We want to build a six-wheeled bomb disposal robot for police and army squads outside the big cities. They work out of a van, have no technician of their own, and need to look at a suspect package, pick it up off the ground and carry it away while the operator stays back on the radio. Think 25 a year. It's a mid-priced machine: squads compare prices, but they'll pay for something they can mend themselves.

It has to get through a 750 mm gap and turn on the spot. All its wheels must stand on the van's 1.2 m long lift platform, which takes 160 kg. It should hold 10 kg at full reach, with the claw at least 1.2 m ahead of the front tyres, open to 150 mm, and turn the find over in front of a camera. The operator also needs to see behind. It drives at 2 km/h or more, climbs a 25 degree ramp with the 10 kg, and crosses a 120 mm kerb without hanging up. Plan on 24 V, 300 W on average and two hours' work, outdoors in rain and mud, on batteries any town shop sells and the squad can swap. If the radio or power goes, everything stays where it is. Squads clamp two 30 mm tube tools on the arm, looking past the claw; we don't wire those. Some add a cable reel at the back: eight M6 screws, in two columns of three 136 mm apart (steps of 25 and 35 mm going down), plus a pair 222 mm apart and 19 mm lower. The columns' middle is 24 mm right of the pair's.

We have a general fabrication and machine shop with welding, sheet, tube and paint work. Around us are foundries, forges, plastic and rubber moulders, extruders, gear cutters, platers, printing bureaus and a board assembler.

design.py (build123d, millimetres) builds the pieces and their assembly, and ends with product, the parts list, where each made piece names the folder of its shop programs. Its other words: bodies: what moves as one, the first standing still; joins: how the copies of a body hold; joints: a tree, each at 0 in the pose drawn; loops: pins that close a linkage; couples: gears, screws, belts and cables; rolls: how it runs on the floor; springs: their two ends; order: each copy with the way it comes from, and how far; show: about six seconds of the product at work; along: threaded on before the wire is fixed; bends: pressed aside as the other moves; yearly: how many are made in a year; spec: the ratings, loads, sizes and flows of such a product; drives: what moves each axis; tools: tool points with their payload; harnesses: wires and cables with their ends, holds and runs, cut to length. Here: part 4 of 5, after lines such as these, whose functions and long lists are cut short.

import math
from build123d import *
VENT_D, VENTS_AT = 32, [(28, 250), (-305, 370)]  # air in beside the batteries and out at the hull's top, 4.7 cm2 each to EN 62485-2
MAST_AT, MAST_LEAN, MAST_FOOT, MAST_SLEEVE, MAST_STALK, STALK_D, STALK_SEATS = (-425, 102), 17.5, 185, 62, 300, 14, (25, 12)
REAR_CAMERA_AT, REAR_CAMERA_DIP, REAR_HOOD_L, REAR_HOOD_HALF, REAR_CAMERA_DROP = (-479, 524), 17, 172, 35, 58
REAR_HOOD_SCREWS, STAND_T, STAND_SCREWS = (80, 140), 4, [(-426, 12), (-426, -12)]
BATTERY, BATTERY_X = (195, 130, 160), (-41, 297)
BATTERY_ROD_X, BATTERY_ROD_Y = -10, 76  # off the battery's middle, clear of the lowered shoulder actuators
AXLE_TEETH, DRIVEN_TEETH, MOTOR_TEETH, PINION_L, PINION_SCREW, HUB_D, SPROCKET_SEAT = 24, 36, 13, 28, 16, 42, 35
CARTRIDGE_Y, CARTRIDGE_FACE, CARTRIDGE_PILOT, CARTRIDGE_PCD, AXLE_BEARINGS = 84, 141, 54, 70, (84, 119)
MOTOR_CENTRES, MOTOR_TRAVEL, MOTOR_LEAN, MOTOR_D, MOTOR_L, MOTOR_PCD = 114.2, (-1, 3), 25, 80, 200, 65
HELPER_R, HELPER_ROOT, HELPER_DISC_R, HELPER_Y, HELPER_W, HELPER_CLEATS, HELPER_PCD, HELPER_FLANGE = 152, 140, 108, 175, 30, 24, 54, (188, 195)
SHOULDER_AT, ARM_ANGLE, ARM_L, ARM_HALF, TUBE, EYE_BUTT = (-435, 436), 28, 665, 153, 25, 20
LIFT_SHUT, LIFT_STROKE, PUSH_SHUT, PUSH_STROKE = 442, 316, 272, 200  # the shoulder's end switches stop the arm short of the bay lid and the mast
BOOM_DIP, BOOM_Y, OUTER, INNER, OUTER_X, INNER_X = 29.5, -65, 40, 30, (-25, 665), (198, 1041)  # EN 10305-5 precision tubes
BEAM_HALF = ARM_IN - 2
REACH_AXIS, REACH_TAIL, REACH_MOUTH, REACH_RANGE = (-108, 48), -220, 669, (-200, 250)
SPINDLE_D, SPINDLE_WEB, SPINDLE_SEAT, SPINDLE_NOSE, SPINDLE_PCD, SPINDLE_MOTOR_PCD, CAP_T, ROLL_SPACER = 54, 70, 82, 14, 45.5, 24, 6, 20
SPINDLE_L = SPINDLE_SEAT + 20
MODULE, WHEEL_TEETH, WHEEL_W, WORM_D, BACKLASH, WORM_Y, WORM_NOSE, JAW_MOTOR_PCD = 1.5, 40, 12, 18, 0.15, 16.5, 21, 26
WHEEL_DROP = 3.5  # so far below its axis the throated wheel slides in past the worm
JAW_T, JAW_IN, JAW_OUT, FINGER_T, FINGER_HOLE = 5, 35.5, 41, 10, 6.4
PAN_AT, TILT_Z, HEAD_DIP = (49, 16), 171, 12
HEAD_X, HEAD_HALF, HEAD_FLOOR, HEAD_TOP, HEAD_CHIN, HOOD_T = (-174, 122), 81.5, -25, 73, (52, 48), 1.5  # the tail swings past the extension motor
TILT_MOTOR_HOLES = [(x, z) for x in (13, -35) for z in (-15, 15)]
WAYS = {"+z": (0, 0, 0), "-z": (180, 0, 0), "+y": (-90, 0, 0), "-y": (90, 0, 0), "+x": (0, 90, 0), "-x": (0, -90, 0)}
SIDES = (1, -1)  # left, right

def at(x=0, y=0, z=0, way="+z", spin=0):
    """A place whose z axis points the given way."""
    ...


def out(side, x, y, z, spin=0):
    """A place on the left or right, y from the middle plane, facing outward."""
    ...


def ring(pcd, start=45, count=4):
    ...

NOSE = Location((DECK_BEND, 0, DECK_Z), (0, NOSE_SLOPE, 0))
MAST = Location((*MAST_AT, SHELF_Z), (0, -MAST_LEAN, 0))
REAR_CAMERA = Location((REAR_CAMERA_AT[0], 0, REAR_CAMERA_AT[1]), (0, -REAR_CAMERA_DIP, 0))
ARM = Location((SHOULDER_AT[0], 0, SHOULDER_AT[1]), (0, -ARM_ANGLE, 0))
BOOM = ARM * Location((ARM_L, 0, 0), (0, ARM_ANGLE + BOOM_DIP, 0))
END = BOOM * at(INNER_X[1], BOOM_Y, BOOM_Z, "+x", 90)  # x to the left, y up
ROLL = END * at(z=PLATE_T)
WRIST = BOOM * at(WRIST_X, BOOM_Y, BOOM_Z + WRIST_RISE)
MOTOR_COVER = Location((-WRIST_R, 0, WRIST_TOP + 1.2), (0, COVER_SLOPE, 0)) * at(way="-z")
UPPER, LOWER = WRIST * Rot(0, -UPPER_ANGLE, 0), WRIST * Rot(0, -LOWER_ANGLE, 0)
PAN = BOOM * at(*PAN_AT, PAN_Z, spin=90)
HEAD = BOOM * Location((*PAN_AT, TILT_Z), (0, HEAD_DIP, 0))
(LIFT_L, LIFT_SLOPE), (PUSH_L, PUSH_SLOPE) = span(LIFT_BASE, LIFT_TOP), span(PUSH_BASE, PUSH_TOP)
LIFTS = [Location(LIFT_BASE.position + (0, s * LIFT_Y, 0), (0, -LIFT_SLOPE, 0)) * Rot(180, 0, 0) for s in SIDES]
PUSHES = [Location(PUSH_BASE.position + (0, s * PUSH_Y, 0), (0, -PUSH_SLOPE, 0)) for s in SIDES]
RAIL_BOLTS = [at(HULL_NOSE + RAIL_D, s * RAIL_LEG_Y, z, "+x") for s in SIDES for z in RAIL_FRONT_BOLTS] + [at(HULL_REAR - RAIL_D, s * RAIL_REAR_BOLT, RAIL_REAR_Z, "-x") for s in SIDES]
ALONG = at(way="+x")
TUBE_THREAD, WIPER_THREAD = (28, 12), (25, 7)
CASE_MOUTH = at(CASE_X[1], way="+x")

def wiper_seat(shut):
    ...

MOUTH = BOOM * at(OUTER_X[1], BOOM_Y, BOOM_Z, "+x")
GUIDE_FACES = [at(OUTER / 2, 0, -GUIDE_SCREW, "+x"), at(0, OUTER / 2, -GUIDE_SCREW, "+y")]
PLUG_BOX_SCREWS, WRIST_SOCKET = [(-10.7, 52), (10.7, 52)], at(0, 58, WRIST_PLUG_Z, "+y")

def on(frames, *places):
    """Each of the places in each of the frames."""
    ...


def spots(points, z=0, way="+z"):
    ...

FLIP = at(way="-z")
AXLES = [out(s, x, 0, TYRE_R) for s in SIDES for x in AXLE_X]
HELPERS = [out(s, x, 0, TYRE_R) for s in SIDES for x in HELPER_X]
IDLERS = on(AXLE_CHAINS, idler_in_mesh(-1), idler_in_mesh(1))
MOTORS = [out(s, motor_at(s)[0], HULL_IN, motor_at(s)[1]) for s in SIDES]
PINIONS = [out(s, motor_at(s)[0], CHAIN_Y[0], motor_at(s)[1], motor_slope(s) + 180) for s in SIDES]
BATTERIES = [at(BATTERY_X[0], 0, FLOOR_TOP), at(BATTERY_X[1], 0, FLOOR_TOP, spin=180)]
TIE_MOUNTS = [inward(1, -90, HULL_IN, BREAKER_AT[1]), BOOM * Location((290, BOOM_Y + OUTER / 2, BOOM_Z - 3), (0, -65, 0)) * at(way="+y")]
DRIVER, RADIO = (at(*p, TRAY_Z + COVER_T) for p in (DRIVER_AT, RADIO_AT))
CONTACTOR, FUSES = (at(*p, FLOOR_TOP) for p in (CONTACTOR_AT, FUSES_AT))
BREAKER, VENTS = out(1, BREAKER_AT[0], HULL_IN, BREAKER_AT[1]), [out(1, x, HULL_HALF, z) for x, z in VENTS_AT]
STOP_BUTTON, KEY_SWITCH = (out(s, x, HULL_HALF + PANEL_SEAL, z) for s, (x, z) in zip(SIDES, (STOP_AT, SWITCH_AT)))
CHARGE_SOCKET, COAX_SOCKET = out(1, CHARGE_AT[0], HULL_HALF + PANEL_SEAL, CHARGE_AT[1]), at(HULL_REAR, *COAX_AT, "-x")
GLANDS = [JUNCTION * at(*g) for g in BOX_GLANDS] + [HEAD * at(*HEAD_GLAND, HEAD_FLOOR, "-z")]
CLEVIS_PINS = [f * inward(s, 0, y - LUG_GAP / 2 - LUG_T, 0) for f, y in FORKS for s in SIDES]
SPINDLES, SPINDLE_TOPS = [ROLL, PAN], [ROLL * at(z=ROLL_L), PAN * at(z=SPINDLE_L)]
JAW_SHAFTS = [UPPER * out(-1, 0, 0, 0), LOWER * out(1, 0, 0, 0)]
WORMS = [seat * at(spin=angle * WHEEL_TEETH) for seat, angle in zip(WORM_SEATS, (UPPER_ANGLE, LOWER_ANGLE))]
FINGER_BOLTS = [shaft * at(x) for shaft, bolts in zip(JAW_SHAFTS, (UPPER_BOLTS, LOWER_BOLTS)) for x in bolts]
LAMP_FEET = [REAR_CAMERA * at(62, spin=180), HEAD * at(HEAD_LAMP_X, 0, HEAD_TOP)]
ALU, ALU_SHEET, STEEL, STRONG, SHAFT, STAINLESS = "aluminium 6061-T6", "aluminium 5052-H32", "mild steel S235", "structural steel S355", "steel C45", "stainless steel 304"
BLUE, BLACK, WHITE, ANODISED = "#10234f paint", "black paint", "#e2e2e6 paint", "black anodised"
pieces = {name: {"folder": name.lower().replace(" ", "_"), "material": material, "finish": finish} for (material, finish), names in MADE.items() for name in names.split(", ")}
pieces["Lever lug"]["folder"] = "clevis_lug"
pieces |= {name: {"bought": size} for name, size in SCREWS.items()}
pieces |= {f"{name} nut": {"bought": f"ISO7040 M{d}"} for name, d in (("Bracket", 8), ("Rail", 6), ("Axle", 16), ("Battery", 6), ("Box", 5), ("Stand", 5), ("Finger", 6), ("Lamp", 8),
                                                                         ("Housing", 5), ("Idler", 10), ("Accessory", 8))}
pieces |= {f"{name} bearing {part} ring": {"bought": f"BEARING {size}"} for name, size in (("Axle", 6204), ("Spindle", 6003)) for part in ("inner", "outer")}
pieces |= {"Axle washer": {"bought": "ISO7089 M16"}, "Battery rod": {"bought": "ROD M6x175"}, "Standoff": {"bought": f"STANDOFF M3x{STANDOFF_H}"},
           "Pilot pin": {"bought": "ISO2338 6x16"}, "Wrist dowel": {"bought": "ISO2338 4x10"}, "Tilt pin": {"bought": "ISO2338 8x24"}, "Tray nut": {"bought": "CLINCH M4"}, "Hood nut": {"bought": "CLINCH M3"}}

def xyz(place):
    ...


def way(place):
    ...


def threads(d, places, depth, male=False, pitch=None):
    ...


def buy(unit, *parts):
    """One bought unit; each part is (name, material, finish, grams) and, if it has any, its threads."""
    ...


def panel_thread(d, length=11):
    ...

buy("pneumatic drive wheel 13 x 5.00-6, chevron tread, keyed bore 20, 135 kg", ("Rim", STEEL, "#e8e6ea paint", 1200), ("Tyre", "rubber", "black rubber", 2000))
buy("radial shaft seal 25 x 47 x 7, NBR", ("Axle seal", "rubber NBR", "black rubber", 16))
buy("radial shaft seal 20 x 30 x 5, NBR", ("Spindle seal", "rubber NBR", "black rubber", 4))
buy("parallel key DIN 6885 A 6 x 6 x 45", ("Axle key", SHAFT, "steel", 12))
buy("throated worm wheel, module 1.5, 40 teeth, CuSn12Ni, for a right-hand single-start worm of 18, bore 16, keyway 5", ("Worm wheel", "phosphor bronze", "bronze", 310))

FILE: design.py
buy("angular contact ball bearing 7001 A, 12 x 28 x 8, 30 degrees", ("Worm bearing outer ring", "bearing steel 100Cr6", "steel", 13), ("Worm bearing inner ring", "bearing steel 100Cr6", "steel", 8))
buy("shim ring DIN 988 20 x 28 x 0.5, thickness chosen for no end play", ("Worm shim", "spring steel", "steel", 1))
buy("parallel key DIN 6885 A 5 x 5 x 18", ("Wheel key", SHAFT, "steel", 3))
for name, size in (("Axle", "20 x 1.2"), ("Spindle", "17 x 1"), ("Clevis", "12 x 1")):
    buy(f"shaft circlip DIN 471 {size}", (f"{name} circlip", "stainless spring steel 301", "stainless steel", 1))
    pieces[f"{name} circlip"]["flexible"] = True
for name, teeth, grams in (("Driven", DRIVEN_TEETH, 690), ("Axle", AXLE_TEETH, 280), ("Front", AXLE_TEETH, 280), ("Helper", AXLE_TEETH, 280)):
    buy(f"weld-on plate sprocket 085, {teeth} teeth, bore {SPROCKET_SEAT}", (f"{name} sprocket", STRONG, "steel", grams))
buy("idler sprocket 085, 13 teeth, on a sealed ball bearing, bore 10", ("Idler sprocket", SHAFT, "blackened steel", 85), ("Idler inner ring", "bearing steel 100Cr6", "steel", 13))
buy("sprocket 085, 13 teeth, bore 16, keyway 5", ("Motor sprocket", SHAFT, "blackened steel", 235, threads(5, [at(18.5, 0, PINION_SCREW, "+x")], 8.2)))
buy("roller chain 085, 12.7 mm pitch, simplex, 44 pitches", ("Motor chain", "steel", "blackened steel", 230))
buy("roller chain 085, 12.7 mm pitch, simplex, 82 pitches", ("Axle chain", "steel", "blackened steel", 430))
buy("planetary gear motor 80 mm, 24 V, 350 W, 3000 rpm, gearbox 25:1, 25 N m, with 2 N m spring brake, encoder and suppression",
    ("Drive motor", "steel", "black paint", 4700, threads(5, spots(ring(MOTOR_PCD)), 14)), ("Drive motor shaft", "steel", "steel", 100))
for name in ("Helper", "Shoulder", "Elbow"):
    buy("flanged composite bush 20 x 23 x 11.5, flange 30", (f"{name} bush", "bronze with PTFE lining", "tin-plated steel", 12))
buy("flanged composite bush 16 x 18 x 12, flange 24", ("Wrist bush", "bronze with PTFE lining", "tin-plated steel", 6))
buy("flanged composite bush 8 x 10 x 7.5, flange 15", ("Tilt bush", "bronze with PTFE lining", "tin-plated steel", 2))
for joint, rating, cases, tube, ram in (("Shoulder", f"2500 N, 20 mm/s, stroke {LIFT_STROKE}", ["Left shoulder", "Right shoulder"], 520, 560),
                                        ("Elbow", f"3000 N, 17 mm/s, stroke {PUSH_STROKE}", ["Elbow"], 280, 340)):
    buy(f"electric linear actuator 24 V, {rating}, self-locking screw, end switches, ten-turn potentiometer, suppression",
        *[(f"{case} actuator case", "aluminium", "aluminium", 550) for case in cases], (f"{joint} actuator motor", "steel", "#cdbf8f paint", 800),
        (f"{joint} actuator tube", "steel", "chrome" if joint == "Shoulder" else "#b9b183 paint", tube), (f"{joint} actuator wiper", "acetal (POM)", "black plastic", 6),
        (f"{joint} actuator rod", "stainless steel", "chrome", ram))
buy("electric linear actuator 24 V, 750 N, 25 mm/s, stroke 450, self-locking screw, end switches, ten-turn potentiometer, suppression",
    ("Extension actuator case", "aluminium", "aluminium", 550), ("Extension actuator motor", "steel", "#cdbf8f paint", 800), ("Extension actuator tube", "aluminium", BLACK, 950),
    ("Extension actuator rod", "aluminium", "#2e2a26 paint", 550, threads(8, [at(INNER_X[1] - REACH_TAIL, way="+x")], 20)))
for name in pieces:
    if name.endswith(("actuator case", "actuator tube")):
        pieces[name]["threads"] = threads(TUBE_THREAD[0], [CASE_MOUTH], TUBE_THREAD[1], name.endswith("tube"), 1.5)
for name, shut in (("Shoulder", LIFT_SHUT), ("Elbow", PUSH_SHUT)):
    pieces[f"{name} actuator tube"]["threads"] += threads(WIPER_THREAD[0], [wiper_seat(shut) * FLIP], WIPER_THREAD[1], True, 1)
    pieces[f"{name} actuator wiper"]["threads"] = threads(WIPER_THREAD[0], [FLIP], WIPER_THREAD[1], False, 1)
buy("wrap-round rubber gaiter with zip, base 171 x 64, neck 28", ("Boot", "rubber EPDM", "black rubber", 65))
buy("ribbed plug for tube 20 x 2.5", ("Rail plug", "PE", "black plastic", 2))
buy("clevis pin 12 x 42 with circlip groove", ("Clevis pin", "steel", "zinc steel", 43))
buy("spring pin ISO 8752 6 x 30", ("Slider pin", "spring steel", "zinc steel", 4))
buy("wing screw M5 x 12, DIN 316", ("Wing screw", "steel", "zinc steel", 8, threads(5, [at()], 12, True)))
buy("wing screw M6 x 30, DIN 316", ("Mount screw", "steel", "zinc steel", 16, threads(6, [at()], 30, True)))
for name, d, grams in (("Reel", 6, 3), ("Accessory", 6, 3), ("Rod", 8, 6), ("Idler", 10, 12)):
    buy(f"large washer ISO 7093 M{d}", (f"{name} washer", "steel", "zinc steel", grams))
buy("fluted knob screw M6 x 38", ("Clamp knob", "steel with a PA6 grip", "#c8463c plastic", 14, threads(6, [at()], 38, True)))
buy("sealed lead battery 12 V 35 Ah, size U1", ("Battery", "lead and ABS", "dark grey plastic", 10300))
buy("dual dc motor controller 24 V, 2 x 50 A, limited to 17 A lasting and 36 A for 5 s, with brake outputs and encoder inputs", ("Drive controller", "aluminium", ANODISED, 450))
buy("radio modem with video transmitter 12 V 5 W", ("Radio", "aluminium", "aluminium", 160))
buy("dc contactor 24 V 100 A with coil diode", ("Contactor", "PA6", "black plastic", 350))
buy("main switch and circuit breaker 48 V 70 A, reset by hand, sealed toggle, for a 22 mm hole",
    ("Circuit breaker", "PA6", "black plastic", 130, threads(22, [at(z=12)], 12, True, 1.5)))
buy("fuse block with negative bus and plug-in breakers of 50, 25, 15 and 5 A that stay open until their supply is cut", ("Fuse block", "PA6", "black plastic", 240))
buy("louvred vent M32 x 1.5 with O-ring and splash filter", ("Vent", "PA6", "black plastic", 8, panel_thread(VENT_D)))
buy("panel key switch 22 mm, 2 positions, maintained, 1 NO, 6 A", ("Key switch", "zinc", "chrome", 70, panel_thread(22)))
buy("emergency stop button 22 mm, 40 mm head, twist release, 1 NC, short body", ("Emergency stop button", "PA6", "red plastic", 60, panel_thread(22)))
buy("charging socket 22 mm, 2 pins, 10 A, fused, with cap", ("Charging socket", "PA6", "black plastic", 25, panel_thread(22)))
buy("round panel socket 22 mm, 12 pins, 13 A, IP67, with O-ring", ("Trunk socket", "aluminium", "nickel-plated", 30, panel_thread(22) + threads(20, [at(z=12)], 9, True, 1)))
buy("round straight plug, 12 pins, 13 A", ("Trunk plug", "aluminium", "nickel-plated", 55, threads(20, [at(z=12)], 9, False, 1)))
buy("panel socket M12, 5 pins, IP67, with O-ring", ("Camera socket", "zinc", "nickel-plated", 14, panel_thread(12)))
buy("BNC bulkhead socket", ("Aerial socket", "zinc", "nickel-plated", 14, panel_thread(12)))
for name, d in (("Cable gland", 12), ("Trunk gland", 20)):
    buy(f"cable gland M{d} x 1.5, IP68", (name, "stainless steel", "stainless steel", d, panel_thread(d, 6)))
for name, d in (("Gland nut", 12), ("Trunk gland nut", 20), ("Panel nut", 22), ("Vent nut", VENT_D)):
    buy(f"panel nut M{d} x 1.5", (name, "stainless steel", "stainless steel", d // 6, threads(d, [at(z=3)], 3, False, 1.5)))
buy("flat sealing washer 22 x 28 x 1", ("Panel seal", "rubber EPDM", "black rubber", 1))
buy("rubber grommet for a 9 mm hole", ("Grommet", "rubber EPDM", "black rubber", 1))
buy("rubber grommet for a 10 x 17 slot, cable 6", ("Slot grommet", "rubber EPDM", "black rubber", 1))
buy("self-adhesive cable tie mount 19 x 19", ("Tie mount", "PA6", "black plastic", 1))
buy("whip aerial 700 mm on a side foot, with BNC lead", ("Whip aerial", "stainless steel", BLACK, 260))
buy("coiled PUR cable, 14 x 0.25, with moulded socket blocks", ("Coiled cable", "TPU", "black rubber", 90), ("Coil socket", "PA6", "black plastic", 35),
    ("Plug box", "PA6", "black plastic", 50, threads(4, spots(PLUG_BOX_SCREWS, 0, "-z"), 12) + threads(12, [WRIST_SOCKET * at(z=8)], 8, True, 1)))
buy("straight cable plug M12, 12 pins, IP67", ("Wrist plug", "PA6", "black plastic", 14, threads(12, [at(z=8)], 8, False, 1)))
buy("sealed colour zoom camera 12 V 4 W, IP66 with M8 socket", ("Head camera", "aluminium", BLACK, 380, threads(6, [FLIP], 12)))
buy("sealed colour camera 12 V 2 W", ("Rear camera", "aluminium", BLACK, 300, threads(6, [at(115, 0, -REAR_CAMERA_DROP, "-z")], 12)
                                      + threads(3, [out(s, x, REAR_HOOD_HALF - HOOD_T, -40) for s in SIDES for x in REAR_HOOD_SCREWS], 7)))
buy("glass window 42 x 2", ("Camera window", "glass", "clear", 7))
buy("work lamp 24 V 20 W on a swivel foot", ("Lamp foot", "steel", "zinc steel", 50, threads(8, [at()], 12, True)), ("Lamp body", "aluminium", BLACK, 280),
    ("Lamp lens", "glass", "#d9dde2 plastic", 80))
# The gear motors of roll, pan, jaws and tilt have estimated outer sizes, not those of one catalogue
buy("planetary gear motor 38 mm, 24 V, 25 W, 8 rpm, 18 N m, gearbox 720:1, with 0.1 N m spring brake, multi-turn absolute SSI encoder, suppression",
    ("Roll motor", "steel", "steel", 620, threads(3, spots(ring(SPINDLE_MOTOR_PCD)), 8)), ("Roll motor shaft", "steel", "steel", 15))
buy("gear motor 38 mm, 24 V, 5 W, 4 rpm, 3 N m, multi-turn absolute SSI encoder, suppression",
    ("Pan motor", "steel", "steel", 300, threads(3, spots(ring(SPINDLE_MOTOR_PCD)), 8)), ("Pan motor shaft", "steel", "steel", 15))
buy("planetary gear motor 32 mm, 24 V, 30 W, 100 rpm, 2.4 N m, multi-turn absolute SSI encoder, suppression, IP67 with potted leads",
    ("Jaw motor", "steel", BLACK, 250, threads(3, spots(ring(JAW_MOTOR_PCD)), 8)), ("Jaw motor shaft", "steel", "steel", 8))
buy("worm gear motor 24 V 3.5 rpm, 3.5 N m, 58 x 40, shaft 8 x 25, multi-turn absolute SSI encoder, suppression, IP65 with M8 socket",
    ("Tilt motor", "zinc", "zinc steel", 360, threads(4, spots(TILT_MOTOR_HOLES), 10)), ("Tilt motor shaft", "steel", "steel", 17))
for name, listed in {"Shoulder pin": threads(12, [at(z=-3)], 15, True), "Elbow pin": threads(12, [at(z=-3)], 15, True), "Shoulder eye": threads(12, [at(z=TUBE)], TUBE),
                     "Elbow beam": threads(12, [at(z=BEAM_HALF), at(z=-BEAM_HALF, way="-z")], 22),
                     "Mast sleeve": threads(10, [at(z=-3)], 12, True), "Mast foot": threads(10, [at(z=MAST_FOOT)], 18),
                     "Battery frame": threads(6, [at(BATTERY_ROD_X, s * BATTERY_ROD_Y, 10) for s in SIDES], 10)}.items():
    pieces[name]["threads"] = listed


# ---------------------------------------------------------------- bodies and joins
def names(text):
    """Copies from a list such as "Deck, Ledge 1-6, Boot 2"; a name alone is its first copy."""
    found = []
    for item in text.split(", "):
        name, _, numbers = item.rpartition(" ") if item[-1].isdigit() else (item, "", "1")
        first, _, last = numbers.partition("-")
        found += [f"{name}-{k}" for k in range(int(first), int(last or first) + 1)]
    return found


def joined(how, *pairs):
    """Each pair is (copies, copies): every one of the first is joined to every one of the second."""
    return [[a, b, how] for first, second in pairs for a in names(first) for b in names(second)]


SIDE_NAMES = ("left", "right")
WHEEL_NAMES = [f"{side} {place} wheel" for side in SIDE_NAMES for place in ("rear", "middle", "front")]
HELPER_NAMES = [f"{side} {place} helper" for side in SIDE_NAMES for place in ("rear", "front")]
AXLE_SPROCKETS = [text for k in (0, 1) for text in (f"Driven sprocket {k + 1}, Axle sprocket {3 * k + 1}", f"Axle sprocket {3 * k + 2}-{3 * k + 3}", f"Front sprocket {k + 1}")]
LIFT_CASES = [f"{side} shoulder actuator case, Shoulder actuator motor {k}, Shoulder actuator tube {k}, Shoulder actuator wiper {k}" for k, side in ((1, "Left"), (2, "Right"))]
PUSH_CASES = [f"Elbow actuator case {k}, Elbow actuator motor {k}, Elbow actuator tube {k}, Elbow actuator wiper {k}" for k in (1, 2)]
REACH_CASE = "Extension actuator case, Extension actuator motor, Extension actuator tube"
SPINDLE_MOTORS, SPINDLE_NAMES = {1: "Roll motor", 2: "Pan motor"}, {1: "Roll spindle", 2: "Spindle"}


def spindle_case(k):
    return (f"{SPINDLE_NAMES[k]} housing, Spindle screw {4 * k - 3}-{4 * k}, {SPINDLE_MOTORS[k]}, Spindle motor screw {4 * k - 3}-{4 * k}, "
            f"Spindle bearing outer ring {2 * k - 1}-{2 * k}, Bearing cap {k}, Spindle seal {k}, Slot grommet {k}, Cap screw {4 * k - 3}-{4 * k}")


def spindle_rotor(k):
    return f"{SPINDLE_NAMES[k]}, {SPINDLE_MOTORS[k]} shaft, Spindle bearing inner ring {2 * k - 1}-{2 * k}, Spindle circlip {k}" + ", Roll spacer" * (k == 1)


bodies = {"hull": names("Belly")}
for k, name in enumerate(WHEEL_NAMES, 1):
    bodies[name] = names(f"Axle {k}, Axle bearing inner ring {2 * k - 1}-{2 * k}, Axle circlip {k}, Axle key {2 * k - 1}-{2 * k}, {AXLE_SPROCKETS[k - 1]}, "
                         f"Axle spacer {k}, Sprocket hub {k}, Rim {k}, Tyre {k}, Axle washer {k}, Axle nut {k}")
for k, name in enumerate(HELPER_NAMES, 1):
    bodies[name] = names(f"Helper hub {k}, Helper bush {2 * k - 1}-{2 * k}, Helper sprocket {k}, Helper disc {k}, Disc screw {3 * k - 2}-{3 * k}, Helper tread {k}")
bodies |= {f"idler {k}": names(f"Idler sprocket {k}") for k in range(1, len(IDLERS) + 1)}
for k, side in enumerate(SIDE_NAMES, 1):
    bodies |= {f"{side} motor shaft": names(f"Drive motor shaft {k}, Motor sprocket {k}, Sprocket set screw {k}"),
               f"{side} shoulder actuator": names(LIFT_CASES[k - 1]), f"{side} shoulder rod": names(f"Shoulder actuator rod {k}"),
               f"{side} elbow actuator": names(PUSH_CASES[k - 1]), f"{side} elbow rod": names(f"Elbow actuator rod {k}")}
bodies |= {
    "arm": names("Left arm bar, Right arm bar, Crossbar 1-3, Shoulder eye 1-2, Elbow eye 1-2, Clevis lug 1-8, Arm post 1-2, Shoulder pin 1-2, Elbow bush 1-4, Accessory plate, "
                 "Accessory socket, Accessory screw 3, Mount screw, Junction box, Lid post 1-6, Junction lid, Junction gasket, Lid screw 1-6, Box bolt 1-4, Box nut 1-4, Cable gland 1-6, Gland nut 1-6, "
                 "Trunk gland, Trunk gland nut, Standoff 7-12, Arm board, Board screw 7-12, Clevis pin 3-6, Clevis circlip 3-6"),
    "boom": names("Outer boom, Elbow beam, Elbow pin 1-2, Side rail, Rail post, Rail pad, Rung, Narrow rung, Front plate, Right lever, Left lever, Lever beam, Lever lug 1-4, Pan platform, "
                  "Boom handle, Cable tube 1-2, Accessory barrel 1-2, Barrel cap 1-2, Barrel clamp, Clamp screw 1-2, Clamp knob 1-2, Boom guide, Guide screw 1-2, Extension screw 1-4, "
                  f"Accessory washer 1-2, Accessory screw 1-2, Accessory bolt 1-2, Accessory nut 1-2, Guide boss 1-2, Coil socket, Tie mount 2, Socket screw 1-2, Clevis pin 7-8, Clevis circlip 7-8, {REACH_CASE}, {spindle_case(2)}"),
    "inner boom": names(f"Inner boom, Boom slider, Slider pin, End plate, Extension actuator rod, Rod sleeve, Rod washer, Rod screw, Coiled cable, Plug box, Wrist plug, Plug box screw 1-2, {spindle_case(1)}"),
    "wrist": names("Wrist plate, Flange screw 1-4, Jaw motor 1-2, Jaw motor screw 1-8, Right wrist housing, Left wrist housing, Wrist screw 1-4, Thrust screw 1-2, Wrist tie screw 1-2, "
                   f"Worm bearing outer ring 1-4, Worm shim 1-2, Wrist dowel 1-4, Wrist bush 1-2, Motor cover, Grommet, Hood screw 11-12, {spindle_rotor(1)}"),
    "pan post": names(f"Tilt post, Post screw 1-4, Post set screw 1-2, Tilt pin, Tilt motor shaft, {spindle_rotor(2)}"),
    "camera head": names("Head tray, Tilt cheek 1-2, Tilt bush 1-2, Tilt motor, Tilt motor screw 1-4, Cheek screw 1-4, Head camera, Camera screw 2, Head hood, Camera window, "
                         "Hood nut 1-6, Hood screw 5-10, Lamp foot 2, Lamp body 2, Lamp lens 2, Lamp nut 2, Cable gland 7, Gland nut 7"),
}
for k, (jaw, worm) in enumerate((("Upper", "pitch worm"), ("Lower", "grip worm")), 1):
    bodies[f"{jaw.lower()} jaw"] = names(f"Jaw shaft {k}, Worm wheel {k}, Wheel key {k}, {jaw} drive arm, {jaw} idle arm, {jaw} finger 1-2, Jaw spacer {4 * k - 3}-{4 * k}, "
                                         f"Finger bolt {2 * k - 1}-{2 * k}, Finger nut {2 * k - 1}-{2 * k}, Wrist disc {k}, Shaft screw {k}" + ", Pilot pin" * (k == 1))
    bodies[worm] = names(f"Worm {k}, Jaw motor shaft {k}, Worm bearing inner ring {2 * k - 1}-{2 * k}")
bodies["grip wheel"] = names("Jaw shaft 2, Worm wheel 2, Wheel key 2, Lower drive arm, Wrist disc 2, Shaft screw 2")
bodies["lower jaw"] = [name for name in bodies["lower jaw"] if name not in bodies["grip wheel"]]

# All welds are TIG, made in jigs before the frames are coated; the ledges' butt seams are dressed flush.
joins = joined(
    "weld", ("Left side plate, Right side plate, Floor beam, Battery frame 1-2, Bay sill, Cross ledge 2", "Belly"), ("Cross ledge 1", "Bay sill"), ("Rail sleeve 1-6", "Guard rail"),
    *[(f"Lid ledge {k}, Deck ledge {k}, Hatch ledge {k}, Nose ledge {k}, Cross ledge 1-2, Tray bar 1-2, Bay sill", f"{side} side plate") for k, side in ((1, "Left"), (2, "Right"))],
    ("Lid ledge 1-2", "Cross ledge 1"), ("Nose ledge 1-2", "Cross ledge 2"), *[(f"Hatch ledge {k}", f"Nose ledge {k}") for k in (1, 2)],
    ("Floor lug 1-4", "Floor beam"), ("Crossbar 1-3, Shoulder eye 1, Elbow eye 1", "Left arm bar"),
    ("Crossbar 1-3, Shoulder eye 2, Elbow eye 2, Arm post 1-2", "Right arm bar"), ("Clevis lug 1-4", "Crossbar 1"), ("Clevis lug 5-8", "Crossbar 2"),
    ("Accessory socket", "Accessory plate"), ("Lid post 1-6", "Junction box"), ("Outer boom, Rail post, Pan platform", "Elbow beam"),
    ("Rung, Narrow rung, Front plate, Right lever, Boom handle, Cable tube 1-2, Guide boss 1-2", "Outer boom"), ("Rail post, Rail pad, Rung, Narrow rung, Front plate, Left lever", "Side rail"),
    ("Right lever, Left lever, Lever lug 1-4", "Lever beam"), ("End plate", "Inner boom"), *[(f"Helper sprocket {k}", f"Helper hub {k}") for k in range(1, 5)])
joins += joined("glue", ("Lid gasket", "Bay lid"), ("Nose gasket", "Hatch"), ("Hatch gasket", "Deck, Hatch ledge 1-2, Slot gasket 1-2"), ("Junction gasket", "Junction lid"), ("Boot 1-2", "Hatch"),
                ("Tie mount 1", "Left side plate"), ("Tie mount 2", "Outer boom"), *[(f"Helper tread {k}", f"Helper disc {k}") for k in range(1, 5)],
                ("Mast sleeve, Mast head", "Mast stalk"), ("Tether hook", "Mast head"), ("Camera window", "Head hood"), *[(f"Barrel cap {k}", f"Accessory barrel {k}") for k in (1, 2)])
# Standoffs, tray nuts and hood nuts clinch themselves as they are pressed in
joins += joined("press", ("Standoff 1-6, Tray nut 1-4", "Electronics tray"), ("Standoff 7-12", "Junction box"), ("Hood nut 1-6", "Head tray"), ("Slider pin", "Inner boom, Boom slider"),
                ("Rail plug 1-2", "Guard rail"), *[(f"Helper bush {2 * k - 1}-{2 * k}", f"Helper hub {k}") for k in range(1, 5)])
joins += joined("clamp", ("Barrel clamp", "Accessory barrel 1-2"))
joins += joined("snap", ("Grommet", "Motor cover"), *[(f"Clevis circlip {k}", f"Clevis pin {k}") for k in range(1, 9)])
for k in range(1, 7):
    joins += joined("press", (f"Axle bearing outer ring {2 * k - 1}-{2 * k}, Axle seal {k}", f"Axle housing {k}"), (f"Axle bearing inner ring {2 * k - 1}-{2 * k}", f"Axle {k}"))
    joins += joined("weld", (AXLE_SPROCKETS[k - 1], f"Sprocket hub {k}"))
for k, half in ((1, "Right"), (2, "Left")):
    pair = f"{2 * k - 1}-{2 * k}"
    joins += joined("press", (f"Shoulder bush {k}", f"Shoulder bracket {k}"), (f"Elbow bush {pair}", f"Elbow eye {k}"), (f"Tilt bush {k}", f"Tilt cheek {k}"),
                    (f"Spindle seal {k}", f"Bearing cap {k}"), (f"Spindle bearing inner ring {pair}", SPINDLE_NAMES[k]), (f"Wrist dowel {k}", "Right wrist housing"),
                    (f"Wrist dowel {k + 2}, Wrist bush {k}", f"{half} wrist housing"), (f"Worm bearing inner ring {pair}", f"Worm {k}"))
    joins += joined("glue", (f"Slot grommet {k}", f"{SPINDLE_NAMES[k]} housing"))


# ---------------------------------------------------------------- joints and drives
def joint(name, carrier, mover, place, travel=None, kind="hinge"):
    return {"name": name, "type": kind, "on": carrier, "moves": mover, "at": xyz(place), "axis": way(place)} | ({"range": list(travel)} if travel else {})


def drive(name, by, rated, peak, speed):
    return {"joint": name, "by": names(by), "rated": rated, "peak": peak, "speed": speed}


def chained(follows, leader, sprockets, chain):
    return {"follows": follows, "drive": leader, "between": names(sprockets), "belt": names(chain)[0]}


RAISE = at(way="-y")  # a positive turn lifts the link
joints = [joint(name, "hull", name, at(*axle.position, "+y")) for name, axle in zip(WHEEL_NAMES + HELPER_NAMES, on(AXLES, at(z=AXLE_BEARINGS[1])) + on(HELPERS, at(z=HELPER_Y)))]
# Where one link would meet another (boom and rail, open jaw and roll unit, panned hood and boom), the controller ends the range sooner;
# it has every axis's absolute position, from a potentiometer or an encoder
joints += [
    joint("shoulder", "hull", "arm", ARM * RAISE, (5 - ARM_ANGLE, 84 - ARM_ANGLE)),
    joint("elbow", "arm", "boom", BOOM * RAISE, (-38, 52)),
    joint("extension", "boom", "inner boom", END, REACH_RANGE, "slide"),
    joint("claw roll", "inner boom", "wrist", ROLL * at(z=SPINDLE_L - 10), (-180, 180)),
    joint("wrist pitch", "wrist", "upper jaw", WRIST * RAISE, (-80, 100)),
    joint("grip", "upper jaw", "lower jaw", WRIST * RAISE, (-26, 90)),
    joint("grip wheel", "wrist", "grip wheel", WRIST * RAISE),
    joint("pitch worm", "wrist", "pitch worm", WORMS[0]),
    joint("grip worm", "wrist", "grip worm", WORMS[1]),
    joint("camera pan", "boom", "pan post", PAN * at(z=SPINDLE_L - 10), (-170, 170)),
    joint("camera tilt", "pan post", "camera head", HEAD * RAISE, (HEAD_DIP - 45, HEAD_DIP + 45)),
]
# The arm's torques are those at the shortest lever. Its actuators have no brake: their screws lock themselves
drives = [
    drive("shoulder", "Shoulder actuator tube, Shoulder actuator rod", 800, 1000, 5) | {"brake": True},
    drive("elbow", "Elbow actuator tube, Elbow actuator rod", 290, 380, 7) | {"brake": True},
    drive("extension", "Extension actuator tube, Extension actuator rod", 750, 1000, 25) | {"brake": True},
    drive("claw roll", "Roll motor, Roll motor shaft", 18, 25, 48) | {"brake": True},
    drive("wrist pitch", "Jaw motor 1, Jaw motor shaft 1", 38, 55, 15),
    drive("grip", "Jaw motor 2, Jaw motor shaft 2", 38, 55, 15) | {"with": "wrist pitch"},
    drive("camera pan", "Pan motor, Pan motor shaft", 3, 5, 20),
    drive("camera tilt", "Tilt motor, Tilt motor shaft", 3.5, 6, 20),
]
couples = [{"follows": "pitch worm", "drive": "wrist pitch", "ratio": WHEEL_TEETH, "between": names("Worm 1, Worm wheel 1")},
           {"follows": "grip worm", "drive": "grip wheel", "ratio": WHEEL_TEETH, "between": names("Worm 2, Worm wheel 2")}]
# The grip wheel turns by pitch plus grip; its arm takes the lower jaw along by the finger bolts.
loops = [{"between": ["grip wheel", "lower jaw"], "at": xyz(FINGER_BOLTS[3] * at(z=JAW_IN + JAW_T / 2)), "axis": [0, 1, 0]}]
for k, side in enumerate(SIDE_NAMES, 1):
    rear, middle, front = WHEEL_NAMES[3 * k - 3:3 * k]
    joints.append(joint(f"{side} motor", "hull", f"{side} motor shaft", at(*PINIONS[k - 1].position, "+y")))
    drives.append(drive(rear, f"Drive motor {k}, Drive motor shaft {k}", 67, 140, 260) | {"brake": True})
    couples += [chained(f"{side} motor", rear, f"Motor sprocket {k}, Driven sprocket {k}", f"Motor chain {k}"),
                chained(middle, rear, f"Axle sprocket {3 * k}, Axle sprocket {3 * k - 2}", f"Axle chain {2 * k - 1}"),
                chained(f"{side} rear helper", rear, f"Helper sprocket {2 * k - 1}, Axle sprocket {3 * k - 2}", f"Axle chain {2 * k - 1}"),
                chained(front, middle, f"Front sprocket {k}, Axle sprocket {3 * k - 1}", f"Axle chain {2 * k}"),
                chained(f"{side} front helper", middle, f"Helper sprocket {2 * k}, Axle sprocket {3 * k - 1}", f"Axle chain {2 * k}")]
    for chain, leader, sprocket in ((2 * k - 1, rear, 3 * k - 2), (2 * k, middle, 3 * k - 1)):
        for n in (2 * chain - 1, 2 * chain):
            joints.append(joint(f"idler {n}", "hull", f"idler {n}", at(*IDLERS[n - 1].position, "+y")))
            couples.append(chained(f"idler {n}", leader, f"Idler sprocket {n}, Axle sprocket {sprocket}", f"Axle chain {chain}") | {"crossed": True})
    for name, carrier, link, frame, length in ((f"{side} shoulder", "hull", "arm", LIFTS[k - 1], LIFT_L), (f"{side} elbow", "arm", "boom", PUSHES[k - 1], PUSH_L)):
        joints += [joint(f"{name} swing", carrier, f"{name} actuator", frame * RAISE), joint(f"{name} stroke", f"{name} actuator", f"{name} rod", frame * ALONG, None, "slide")]
        loops.append({"between": [f"{name} rod", link], "at": xyz(frame * at(length)), "axis": [0, 1, 0]})


# ---------------------------------------------------------------- order of assembly
def put(text, source=None, travel=60):
    """The copies, or a group, come together from the side that the source's z axis points to."""
    return [{"put": [text] if text[0] == "@" else names(text)} | ({"from": way(source), "travel": travel} if source is not None else {})]


def each(text, source, travel=60):
    return [{"put": [name], "from": way(source), "travel": travel} for name in names(text)]


def led(text, *moves):
    """Copies or a group with a way of several moves, each (source, distance), from their place outward."""
    return [put(text)[0] | {"path": [[round(distance * v, 2) for v in way(source)] for source, distance in moves]}]


def fit(name, places, first=1, travel=45):
    """Fasteners, each along its own axis; those that point the same way go in one step."""
    steps = {}
    for k, place in enumerate(places, first):
        steps.setdefault(tuple(way(place)), []).append(f"{name}-{k}")
    return [{"put": together, "from": list(source), "travel": travel} for source, together in steps.items()]


def group(name, *steps):
    return [{"group": name, "steps": sum(steps, [])}]


def bearing(name, k):
    return f"{name} bearing outer ring {k}, {name} bearing inner ring {k}"


def pinned(first, *moves):
    pins = CLEVIS_PINS[first - 1:first + 1]
    return [led(f"Clevis pin {k}", (pin, 44), *moves)[0] for k, pin in enumerate(pins, first)] + fit("Clevis circlip", on(pins, FLIP), first, 8)


def spindle_unit(k):
    unit, four = SPINDLES[k - 1], f"{4 * k - 3}-{4 * k}"
    back = unit * FLIP
    return (group(f"bearing cap {k}", put(f"Bearing cap {k}"), put(f"Spindle seal {k}", unit))
            + group(f"spindle {k}", put(SPINDLE_NAMES[k]), put(f"@bearing cap {k}", back), put(bearing("Spindle", 2 * k - 1), back), put("Roll spacer", back) * (k == 1),
                    put(bearing("Spindle", 2 * k), back), put(f"Spindle circlip {k}", back))
            + group(f"spindle unit {k}", put(f"{SPINDLE_NAMES[k]} housing"), put(f"{SPINDLE_MOTORS[k]}, {SPINDLE_MOTORS[k]} shaft", back, 120), put(f"Slot grommet {k}", back),
                    put(f"Spindle motor screw {four}", unit), put(f"@spindle {k}", unit), put(f"Cap screw {four}", unit)))


def battery(k):
    """The rear one's bar and nuts go in behind the shoulder actuators, the battery itself between them."""
    moves = [(ABOVE, 18), (BEHIND, 50), (ABOVE, 65), (LEFT, 420)] if k == 1 else [(ABOVE, 120)]
    return led(f"Battery {k}", (ABOVE, 245), (AHEAD, 260)) + led(f"Battery bar {k}", *moves) + led(f"Battery nut {2 * k - 1}-{2 * k}", *moves)


def lamp(k):
    return put(f"Lamp foot {k}, Lamp body {k}, Lamp lens {k}", LAMP_FEET[k - 1]) + put(f"Lamp nut {k}", LAMP_FEET[k - 1] * FLIP, 15)


ABOVE, BELOW, LEFT, RIGHT, AHEAD, BEHIND = (at(way=w) for w in WAYS)
order = []
# Each worm has both bearings pressed on at the bench, by their inner rings, and is pushed into its bore by hand.
# The wheel slides in below it and is lifted into mesh; the keyed shaft then goes through wheel and bush. The case is packed with worm gear grease.
for k, (half, inside) in enumerate((("Right", LEFT), ("Left", RIGHT)), 1):
    order += group(f"worm {k}", put(f"Worm {k}"), put(bearing("Worm", 2 * k - 1), END, 20), put(bearing("Worm", 2 * k), END * FLIP, 20))
    order += group(f"wheel shaft {k}", put(f"Jaw shaft {k}"), put(f"Wheel key {k}", JAW_SHAFTS[k - 1] * AHEAD))
    order += group(f"wrist half {k}", put(f"{half} wrist housing"), put(f"Wrist bush {k}", inside), put(f"Wrist dowel {k + 2}", END * FLIP), put("Wrist dowel 1-2", inside) * (k == 1),
                   put(f"@worm {k}", END * FLIP, 75), led(f"Worm wheel {k}", (WRIST * BELOW, WHEEL_DROP), (inside, 40)), put(f"@wheel shaft {k}", inside), put(f"Worm shim {k}", END * FLIP))
order += group("worm case", put("@wrist half 1"), put("Pilot pin", LEFT), put("@wrist half 2", LEFT), put("Wrist tie screw 1-2", RIGHT))

order += group(
    "hull shell", put("Belly"), put("Floor beam, Battery frame 1-2", ABOVE), put("Floor lug 1-4", ABOVE), put("Left side plate", LEFT), put("Right side plate", RIGHT),
    put("Tray bar 1-2, Cross ledge 1-2, Hatch ledge 1-2", ABOVE, 30), put("Lid ledge 1-2, Deck ledge 1-2", ABOVE), put("Nose ledge 1-2", NOSE), put("Bay sill", AHEAD))
order += put("@hull shell") + put("Aerial socket", BEHIND) + led("Gland nut 9", (AHEAD, 15), (ABOVE, 50), (AHEAD, 100), (ABOVE, 200))
for k, axle in enumerate(AXLES, 1):
    inboard, four = axle * FLIP, f"{4 * k - 3}-{4 * k}"
    # The outer bearing is pressed by its inner ring onto the axle and by its outer ring into the housing, the inner bearing by both rings at once.
    order += group(f"cartridge {k}", put(f"Axle {k}"), put(bearing("Axle", 2 * k), inboard), each(f"Axle spacer {k}, Axle housing {k}", inboard, 70),
                   put(bearing("Axle", 2 * k - 1), inboard), put(f"Axle circlip {k}", inboard, 10), put(f"Axle seal {k}", axle, 190))
    order += group(f"sprocket hub {k}", put(f"Sprocket hub {k}"), each(AXLE_SPROCKETS[k - 1], inboard)[::-1])
    order += (put(f"@cartridge {k}", axle, 80) + put(f"Housing screw {four}", axle) + led(f"Housing nut {four}", (inboard, 60), *[(AHEAD, 140)] * (k % 3 == 1), (ABOVE, 320))
              + put(f"Axle key {2 * k - 1}", AHEAD, 10) + put(f"@sprocket hub {k}", axle, 180) + put(f"Axle key {2 * k}", AHEAD, 10))
for k, side in enumerate((LEFT, RIGHT), 1):
    for post, idler, nut in (("Long", 4 * k - 3, 2 * k - 1), ("Short", 4 * k - 1, 2 * k + 3)):
        order += put(f"{post} idler post {2 * k - 1}-{2 * k}", side) + [put(f"Idler inner ring {n}, Idler sprocket {n}", side)[0] for n in (idler, idler + 1)]
        order += put(f"{post} idler bolt {2 * k - 1}-{2 * k}", side, 70) + put(f"Idler washer {nut}-{nut + 1}", side * FLIP, 30) + put(f"Idler nut {nut}-{nut + 1}", side * FLIP, 30)
for k, motor in ((2, MOTORS[1]), (1, MOTORS[0])):
    order += (led(f"Drive motor {k}, Drive motor shaft {k}", (motor * FLIP, 43.5), (AHEAD, -230 - motor.position.X), (ABOVE, 95), (AHEAD, 70), (ABOVE, 160))
              + put(f"Drive motor screw {4 * k - 3}-{4 * k}", motor) + put(f"Motor sprocket {k}", motor) + put(f"Sprocket set screw {k}", PINIONS[k - 1] * AHEAD, 10))
for k, side in enumerate((LEFT, RIGHT), 1):
    order += group(f"bracket {k}", put(f"Shoulder bracket {k}"), put(f"Shoulder bush {k}", side * FLIP))
    order += (put(f"Bracket spacer {k}", side) + put(f"@bracket {k}", side) + put(f"Bracket bolt {3 * k - 2}-{3 * k}", side)
              + put(f"Bracket nut {3 * k - 2}-{3 * k}", side * FLIP, 20))
for k, helper in enumerate(HELPERS, 1):
    order += group(f"helper wheel {k}", put(f"Helper hub {k}"), each(f"Helper sprocket {k}, Helper bush {2 * k - 1}", helper * FLIP),
                   each(f"Helper bush {2 * k}, Helper disc {k}, Helper tread {k}", helper), put(f"Disc screw {3 * k - 2}-{3 * k}", helper))
    order += (put(f"Helper stub {k}", helper) + each(f"Axle washer {k + 6}, Axle nut {k + 6}", helper * FLIP, 28) + put(f"@helper wheel {k}", helper, 180)
              + put(f"Axle circlip {k + 6}", helper))
order += [{"put": [chain], "in_place": "threaded"} for chain in names("Motor chain 1-2, Axle chain 1-4")]
for k, axle in enumerate(AXLES, 1):
    order += put(f"Rim {k}, Tyre {k}", axle, 120) + each(f"Axle washer {k}, Axle nut {k}", axle)
order += group("guard rail", put("Guard rail"), fit("Rail sleeve", RAIL_BOLTS))
order += put("Reel washer 1-8", BEHIND) + put("Reel screw 1-8", BEHIND) + put("@guard rail", ABOVE, 120) + fit("Rail bolt", RAIL_BOLTS)
order += led("Rail nut 1-2", (BEHIND, 30), (RIGHT, 40), (ABOVE, 200)) + led("Rail nut 3-4", (BEHIND, 30), (LEFT, 40), (ABOVE, 200)) + put("Rail nut 5-6", AHEAD, 14)
order += put("Rail plug 1-2", BELOW, 20) + led("Fuse block", (ABOVE, 10), (AHEAD, 70), (ABOVE, 320)) + put("Contactor", ABOVE, 320) + put("Unit screw 5-8", ABOVE, 320)
order += put("Blanking screw 1-4", RIGHT, 12) + put("Blanking screw 5-8", BEHIND) + put("Vent 1-2", LEFT, 15) + put("Vent nut 1-2", RIGHT, 15)
order += led("Circuit breaker", (RIGHT, 60), (ABOVE, 120)) + each("Panel seal 4, Panel nut 5", LEFT, 30) + led("Tie mount 1", (RIGHT, 30), (ABOVE, 120)) + put("Battery rod 1-4", ABOVE, 240)
order += group("mast", put("Mast foot"), each("Mast sleeve, Mast stalk, Mast head", MAST))
order += put("Mast spacer", AHEAD) + put("@mast", ABOVE) + led("Mast screw", (BELOW, 69.5), (AHEAD, 150), (ABOVE, 200))
order += group("tray", put("Electronics tray"), put("Standoff 1-6, Tray nut 1-4", BELOW), put("Drive controller, Radio, Control board", ABOVE), put("Unit screw 1-4, Board screw 1-6", ABOVE))
order += led("@tray", (ABOVE, 5), (AHEAD, 100), (ABOVE, 160)) + put("Tray screw 1-4", ABOVE, 20)
for k, (text, place) in enumerate((("Key switch", KEY_SWITCH), ("Emergency stop button", STOP_BUTTON), ("Charging socket", CHARGE_SOCKET)), 1):
    order += each(f"Panel seal {k}, {text}", place, 40) + put(f"Panel nut {k}", place * FLIP, 35)
order += group("deck", put("Deck"), put("Trunk socket", AHEAD), put("Panel nut 4", BEHIND))
for k, lift in enumerate(LIFTS, 1):
    order += put(f"{LIFT_CASES[k - 1]}, Shoulder actuator rod {k}", lift * ALONG)
order += pinned(1, (AHEAD, 70), (ABOVE, 250)) + battery(1) + battery(2) + led("@deck", (ABOVE, 72), (LEFT, 440))
order += put("Deck screw 1-2, Hatch gasket", ABOVE, 20) + put("Slot gasket 1-2", ABOVE, 20)
order += group("hatch", put("Hatch"), put("Nose gasket", NOSE * FLIP))
order += led("@hatch", (ABOVE, 145), (AHEAD, 40), (LEFT, 460)) + put("Boot 1-2", LIFTS[0] * ALONG, 320) + put("Trunk plug", AHEAD, 15)

order += group("rear camera", put("Rear hood"), lamp(1), put("Rear camera", REAR_CAMERA * FLIP), put("Hood screw 1-2", LEFT), put("Hood screw 3-4", RIGHT))
order += put("Camera stand", ABOVE) + put("Stand screw 1-2", ABOVE) + put("Stand nut 1-2", BELOW, 12)
order += put("@rear camera", REAR_CAMERA) + put("Camera screw 1", REAR_CAMERA * FLIP, 15)

order += group(
    "arm", put("Crossbar 1"), put("Clevis lug 1-4", ARM * BELOW), put("Left arm bar", LEFT), put("Crossbar 2-3", RIGHT), put("Clevis lug 5-8", ARM * AHEAD), put("Right arm bar", RIGHT),
    put("Shoulder eye 1-2", ARM * BEHIND), put("Elbow eye 1-2", ARM * AHEAD), put("Arm post 1-2", ARM), put("Elbow bush 1, Elbow bush 4", LEFT), put("Elbow bush 2-3", RIGHT))
order += put("@arm", ARM * AHEAD, 8) + put("Shoulder pin 1", LEFT, 35) + put("Shoulder pin 2", RIGHT, 35) + pinned(3) + each("Whip aerial, Aerial screw", LEFT, 20)
order += put("Tether hook", MAST * at(spin=30) * AHEAD)
order += group("junction box", put("Junction box"), put("Lid post 1-6", ARM), put("Standoff 7-12", ARM * BELOW))
order += put("@junction box", ARM) + put("Box bolt 1-4", ARM) + put("Box nut 1-4", ARM * BELOW, 12) + put("Arm board", ARM, 120) + put("Board screw 7-12", ARM)
order += fit("Cable gland", GLANDS[:6], 1, 10) + fit("Gland nut", on(GLANDS[:6], FLIP), 1, 10) + put("Trunk gland", ARM * BEHIND, 10) + put("Trunk gland nut", ARM * AHEAD, 10)
for k, push in enumerate(PUSHES, 1):
    order += put(f"{PUSH_CASES[k - 1]}, Elbow actuator rod {k}", push * ALONG, 30)
order += pinned(5, (ARM * BELOW, 80))

order += group("inner boom", put("Inner boom"), put("End plate", END), put("Boom guide", END * FLIP, 500), put("Boom slider", END * FLIP), put("Slider pin", LEFT))
order += group(
    "boom", put("Outer boom"), put("Elbow beam, Right lever", BOOM * BELOW), put("Pan platform", END), put("Rail post", BOOM), put("Side rail", BOOM), put("Left lever", BOOM * BELOW),
    put("Lever beam", BOOM * BELOW), put("Lever lug 1-4", END * FLIP), put("Rung, Narrow rung, Front plate", BOOM), put("Boom handle, Cable tube 1-2", BOOM),
    fit("Guide boss", on([MOUTH], *GUIDE_FACES)), put("Rail pad", RIGHT), put("Accessory washer 1-2", RIGHT), put("Accessory screw 1-2, Accessory bolt 1-2", RIGHT),
    put("Accessory nut 1-2", LEFT))
order += put("@boom", END, 40) + put("Elbow pin 1", LEFT) + put("Elbow pin 2", RIGHT) + pinned(7)
order += group("accessory mount", put("Accessory plate"), put("Accessory socket", RIGHT)) + put("@accessory mount", RIGHT) + each("Accessory screw 3, Mount screw", RIGHT)
order += put("@inner boom", END, 520) + put("Guide screw 1", BOOM * BELOW) + each("Guide screw 2, Tie mount 2", LEFT)
order += put(f"{REACH_CASE}, Extension actuator rod", BOOM, 80) + put("Extension screw 1-4", BOOM) + each("Rod sleeve, Rod washer, Rod screw", END)
order += put("Coil socket, Coiled cable, Plug box", BOOM) + put("Socket screw 1-2", BOOM) + put("Plug box screw 1-2", END * FLIP, 18)
order += spindle_unit(1) + put("@spindle unit 1", END, 110) + each("Spindle screw 1-4", END * FLIP, 20)
order += spindle_unit(2) + put("@spindle unit 2", BOOM) + put("Spindle screw 5-8", BOOM * BELOW, 20)
order += put("Barrel clamp", BOOM) + put("Clamp screw 1-2", BOOM * BELOW) + put("Accessory barrel 1-2", END) + put("Barrel cap 1-2", END * FLIP, 20)
order += put("Clamp knob 1-2", BOOM, 70)

order += group("motor plate", put("Wrist plate"), put("Jaw motor 1, Jaw motor shaft 1", END * FLIP), put("Jaw motor 2, Jaw motor shaft 2", END * FLIP), put("Jaw motor screw 1-8", END))
order += put("@motor plate", END) + put("Flange screw 1-4", END) + put("@worm case", END) + each("Thrust screw 1-2, Wrist screw 1-4", END * FLIP, 18)
order += put("Upper drive arm", RIGHT) + put("Lower drive arm", LEFT) + put("Upper idle arm", LEFT) + put("Lower idle arm", RIGHT)
order += each("Wrist disc 1, Shaft screw 1", RIGHT) + each("Wrist disc 2, Shaft screw 2", LEFT)
order += each("Jaw spacer 1, Jaw spacer 3, Upper finger 2, Upper finger 1, Jaw spacer 2, Jaw spacer 4", UPPER, 30) + put("Finger bolt 1-2", RIGHT, 110) + put("Finger nut 1-2", LEFT)
order += each("Lower finger 1-2, Jaw spacer 5-8", LOWER, 20) + put("Finger bolt 3-4", LEFT, 110) + put("Finger nut 3-4", RIGHT)
order += group("motor cover", put("Motor cover"), put("Grommet", WRIST * MOTOR_COVER * FLIP)) + put("@motor cover", BOOM) + put("Hood screw 11", LEFT) + put("Hood screw 12", RIGHT)
order += put("Wrist plug", BOOM)

order += group("tilt drive", put("Tilt cheek 1"), put("Tilt bush 1", RIGHT), put("Tilt motor, Tilt motor shaft", LEFT), put("Tilt motor screw 1-4", RIGHT), put("Tilt post", RIGHT),
               put("Tilt pin", RIGHT), put("Post set screw 1-2", BOOM))
order += group("idle cheek", put("Tilt cheek 2"), put("Tilt bush 2", LEFT))
order += group("head tray", put("Head tray"), put("Hood nut 1-3", RIGHT, 10), put("Hood nut 4-6", LEFT, 10))
order += group("head", put("@tilt drive"), put("@idle cheek", RIGHT), put("@head tray", HEAD * BELOW), put("Cheek screw 1-4", HEAD * BELOW), put("Head camera", HEAD),
               put("Camera screw 2, Cable gland 7", HEAD * BELOW), put("Gland nut 7", HEAD, 10))
order += group("hood", put("Head hood"), put("Camera window", HEAD * BEHIND), lamp(2))
order += put("@head", BOOM) + put("Post screw 1-4", BOOM, 90) + put("@hood", HEAD, 110) + put("Hood screw 5-7", LEFT) + put("Hood screw 8-10", RIGHT)

# The three service covers come off again with the robot whole.
# To change the batteries, the trunk is unplugged, the boots are unzipped and the hatch is lifted; both then come straight up.
order += group("junction lid", put("Junction lid"), put("Junction gasket", ARM * BELOW)) + put("@junction lid", ARM) + put("Lid screw 1-6", ARM)
order += group("bay lid", put("Bay lid"), put("Camera socket", ABOVE), put("Gland nut 8, Lid gasket", BELOW))
order += led("@bay lid", (ABOVE, 30), (BEHIND, 14), (LEFT, 440))
order += led("Cover screw 1-2", (ABOVE, 30), (LEFT, 220)) + led("Cover screw 3-4", (ABOVE, 30), (RIGHT, 220))
order += led("Wing screw 1-2", (ABOVE, 60), (LEFT, 220)) + led("Wing screw 3-4", (ABOVE, 60), (RIGHT, 220)) + put("Cover screw 5-6, Wing screw 5-6", NOSE, 20)


# ---------------------------------------------------------------- wiring
# Rails: MAIN, 24 V 35 Ah from two batteries behind the 70 A main switch and breaker; DRIVE, MAIN behind the contactor. Both run in 25 mm2 only.
# From DRIVE the fuse block feeds the drive controller (50 A for 2 x 17 A), and as +24V the control board (15 A for the shoulder's 12 A)
# and the arm board (25 A for 19 A, on three cores each way). STANDBY, MAIN behind 5 A: charging socket and key switch.
# KEY, STANDBY behind the key switch: lamps, and on each board 5 V 1 A (logic, sensors) and 12 V 1 A (cameras, radio).
# Stop: KEY feeds the contactor's coil through the stop button; the control board opens its return when the radio link is lost. All brakes then close.
# Drive motors, brakes, encoders: drive controller (motor cables). Shoulder actuators and their potentiometers: control board J3, J4.
# Rear camera and lamp: control board J8. Elbow actuators: arm board J2, J3. Extension J4; roll with its brake, pitch and grip J5 (through the
# coiled cable). Tilt, head camera and lamp J6; pan J7. The five gear motors' absolute encoders share one clock and answer on a line each.
# RS-485 links the boards (a screened pair in the trunk) and the drive controller. The head's video runs in coax, whose screen
# carries no supply current, to a differential receiver on the control board.
COLOURS = ("red", "black", "white", "brown", "green", "yellow", "grey", "pink", "blue", "violet", "orange", "red-blue", "white-green", "brown-green")


def end(copy, by, place, **more):
    return {"on": names(copy)[0], "by": by, "at": xyz(place), "out": way(place), "row": way(place * LEFT)} | more


def header(board, ref, **more):
    return {"board": f"{board} board-1", "ref": ref} | more


def gripped(copy, place):
    return {"by": names(copy)[0], "at": xyz(place), "along": way(place)}


def tied(copy, place):
    return {"tie": names(copy)[0], "at": xyz(place), "along": way(place)}


def along_bar(side, x, y):
    return tied(f"{side} arm bar", ARM * at(x, y, ON_BAR, "+x"))


def fork(place):
    return {"at": xyz(place), "along": way(place)}


def via(frame, *points):
    return [xyz(frame * at(*p)) for p in points]


def cable(kind, d, start, finish, nets):
    """nets: (net, pin, amps); a core has the same pin at both ends."""
    return {"kind": kind, "d": d, "from": start, "to": finish, "cores": [[net, str(pin), str(pin), colour, amps] for (net, pin, amps), colour in zip(nets, COLOURS)]}


def strands(start, finish, size, nets):
    """Single wires; the pins at their far end count from 1."""
    return [[net, f"{start}.{pin}", f"{finish}.{k}", f"{size} {colour}", amps] for k, ((net, pin, amps), colour) in enumerate(zip(nets, COLOURS), 1)]


def actuator_cable(name, start, finish, amps):
    nets = [(f"{name}_A", 1, amps), (f"{name}_B", 3, amps), (f"{name}_POT", 2, 0.001), ("+5V", 4, 0.001), ("GND", 6, 0.001)]
    return cable("5x0.75 grey robot cable", 6, start, finish, nets)


def gear_motor(name, a, b, angle, clock, supply, ground, amps):
    return [(f"{name}_A", a, amps), (f"{name}_B", b, amps), (f"{name}_ANGLE", angle, 0.001), ("CLOCK", clock, 0.001), ("+5V", supply, 0.03), ("GND", ground, 0.03)]


def heavy_lead(name, net, colour, start, finish, run, holds=None):
    return harness(name, LAST_INSIDE, {"start": start, "finish": finish}, [["start", *run, "finish"]], holds, [[net, "start.1", "finish.1", f"25 mm2 flex {colour}", 68]])


def harness(name, after, ends, runs, holds=None, wires=(), cables=()):
    return {"name": name, "after": names(after)[0], "ends": ends, "holds": holds or {}, "runs": runs, "wires": list(wires), "cables": list(cables)}


TRUNK_POWER = [("+24V", pin, 6.4) for pin in (1, 2, 3)] + [("GND", pin, 6.8) for pin in (7, 8, 9)]
TRUNK_SIGNALS = [("KEY", 4, 1.2), ("BUS_A", 5, 0.05), ("BUS_B", 11, 0.05), ("SCREEN", 10, 0.01), ("HEAD_VIDEO", 6, 0.01), ("VIDEO_RETURN", 12, 0.01)]
TRUNK_CABLE = cable("6x1.3 + 1x0.34 + screened pair + 75 ohm coax, yellow hybrid robot cable", 13, "plug", "trunk", TRUNK_POWER + TRUNK_SIGNALS)
TRUNK_WIRES = [[net, f"board.{pin}", f"trunk.{pin}", f"AWG{16 if amps > 2 else 22} {colour}", amps] for net, pin, _, colour, amps in TRUNK_CABLE["cores"]]
TRUNK_SOURCES = [f"fuses.{pin}" for pin in range(1, 7)] + [f"board.{pin}" for pin in (1, 3, 8, 7, 5, 10)]
for core in TRUNK_CABLE["cores"][len(TRUNK_POWER):]:
    core[3] += " 0.34 mm2"
REAR_NETS = [("+12V", 1, 0.2), ("GND", 4, 0.2), ("REAR_VIDEO", 2, 0.01), ("KEY", 3, 0.9), ("LAMP", 6, 0.9)]
CAMERA_COAX = {"kind": "RG179 coax", "d": 2.5, "from": "board", "to": "camera", "cores": [["HEAD_VIDEO", "6", "3", "white", 0.01], ["VIDEO_RETURN", "12", "4", "black", 0.01]]}
WRIST_MOTORS = {name: gear_motor(name.upper(), 2 * k, 2 * k - 1, 7 + k, 11, 12, 13, amps) for k, (name, amps) in enumerate((("roll", 1.2), ("pitch", 1.3), ("grip", 1.3)), 1)}
# The plug box brings clock, +5V and ground to both halves of the 12-pin wrist plug
JAW_PINS = {name: [(net, pin, amps) for pin, (net, _, amps) in enumerate(WRIST_MOTORS[name], first)] for name, first in (("pitch", 1), ("grip", 7))}
TERMINALS = on(BATTERIES, *[at(80, s * 40, BATTERY[2] + 5) for s in SIDES])  # plus and minus of each battery
STUD, LOOSE_PINS, GRIPS = {"row": [0, 0, 1]}, {"fitted_in_place": True, "keyed": "numbered sleeves"}, on(GLANDS, at(z=10))
ON_BAR, LAST_INSIDE = TUBE / 2 + 3.3, "Battery nut 4"

harnesses = [
    heavy_lead("Battery link", "MID", "blue", end("Battery 1", "ring M6", TERMINALS[0] * AHEAD, **STUD), end("Battery 2", "ring M6", TERMINALS[3] * AHEAD, **STUD), [165, [128, 40, 285]]),
    heavy_lead("Battery lead", "BATTERY", "red", end("Battery 2", "ring M6", TERMINALS[2] * AHEAD, **STUD), end("Circuit breaker", "ferrule", BREAKER * at(32, 0, -11, "+x")),
               [240, [150, -5, 298], [160, 75, 308]]),
    heavy_lead("Main lead", "MAIN", "red", end("Circuit breaker", "ferrule", BREAKER * at(-32, 0, -11, "-x")), end("Contactor", "ferrule", CONTACTOR * at(10, 16, 55)),
               [130, "wall", 240, [-160, 75, 280], [-168, 20, 220]], {"wall": tied("Tie mount 1", TIE_MOUNTS[0] * at(z=11, way="-x"))}),
    heavy_lead("Standby feed", "MAIN", "red", end("Contactor", "ferrule", CONTACTOR * at(-6, 16, 55)), end("Fuse block", "ferrule", FUSES * at(2, 12, 24)), [175, [-222, 14, 215]]),
    heavy_lead("Drive feed", "DRIVE", "orange", end("Contactor", "ferrule", CONTACTOR * at(-6, -6, 55)), end("Fuse block", "ferrule", FUSES * at(2, -6, 24)), [175, [-222, -6, 215]]),
    heavy_lead("Battery return", "GND", "black", end("Battery 1", "ring M6", TERMINALS[1] * BEHIND, **STUD), end("Fuse block", "ferrule", FUSES * at(24, -40, 24)),
               [385, [-60, -42, 286], [-150, -42, 282], [-228, -40, 225]]),
    harness("Power", LAST_INSIDE,
            {"heavy": end("Fuse block", "ferrule", FUSES * at(10, 36, 24), pitch=12), "contactor": end("Contactor", "ferrule", CONTACTOR * at(0, 28, 40, "+y"), pitch=6),
             "fuses": end("Fuse block", "ferrule", FUSES * at(27, 30, 24), pitch=5),
             "charger": end("Charging socket", "solder", CHARGE_SOCKET * at(z=-24, way="-z")), "board": header("Control", "J1"),
             "driver": end("Drive controller", "ferrule", DRIVER * at(35, 39, 20, "+x"), pitch=9)},
            [["fuses", 75, "y1"], ["contactor", 110, [-195, 65, 155], "y1"], ["charger", 255, [-50, 94, 235], [-150, 90, 190], "y1"], ["y1", 61, "y2"], ["heavy", 135, "y2"],
             ["y2", 88, "y3"], ["y3", 112, [-310, 50, 358], "driver"], ["y3", 110, [-281, 45, 385], "board"]],
            {"y1": fork(at(-232, 55, 200)), "y2": fork(at(-246, 66, 255)), "y3": fork(Location((-268, 72, 335), (0, -35, 0)))},
            [["TRACTION", "heavy.1", "driver.1", "16 mm2 red", 34], ["GND", "heavy.2", "driver.2", "16 mm2 black", 34],
             ["+24V", "fuses.1", "board.1", "AWG16 orange", 6], ["+24V", "fuses.2", "board.2", "AWG16 orange", 6], ["STANDBY", "fuses.3", "board.3", "AWG18 yellow", 3],
             ["GND", "fuses.5", "board.5", "AWG16 black", 7], ["GND", "fuses.6", "board.6", "AWG16 black", 7], ["STOP", "board.4", "contactor.1", "AWG20 white", 0.3],
             ["COIL", "board.8", "contactor.2", "AWG20 grey", 0.3], ["STANDBY", "charger.1", "fuses.4", "AWG18 yellow", 4], ["GND", "charger.2", "fuses.7", "AWG18 black", 4]]),
    harness("Panel", LAST_INSIDE, {"board": header("Control", "J2"), "key": end("Key switch", "ferrule", KEY_SWITCH * at(z=-36, way="-z")),
                                   "stop": end("Emergency stop button", "ferrule", STOP_BUTTON * at(-10, 0, -29, "-x"))},
            [["board", 70, [-228, -72, 376], "key"], {"via": ["board", 400, [-230, -50, 380], [-300, -10, 375], [-300, 85, 378], "stop"], "cover": "twisted"}],
            wires=strands("board", "key", "AWG20", [("STANDBY", 1, 3), ("KEY", 2, 3)]) + strands("board", "stop", "AWG20", [("KEY", 4, 0.3), ("STOP", 3, 0.3)])),
    harness("Drive bus", LAST_INSIDE, {"board": header("Control", "J6"), "driver": end("Drive controller", "JST XH 2", DRIVER * at(24, -20, 30))},
            [{"via": ["board", 120, [-325, -28, 378], "driver"], "cover": "twisted"}], wires=strands("board", "driver", "AWG24", [("BUS_A", 1, 0.05), ("BUS_B", 2, 0.05)])),
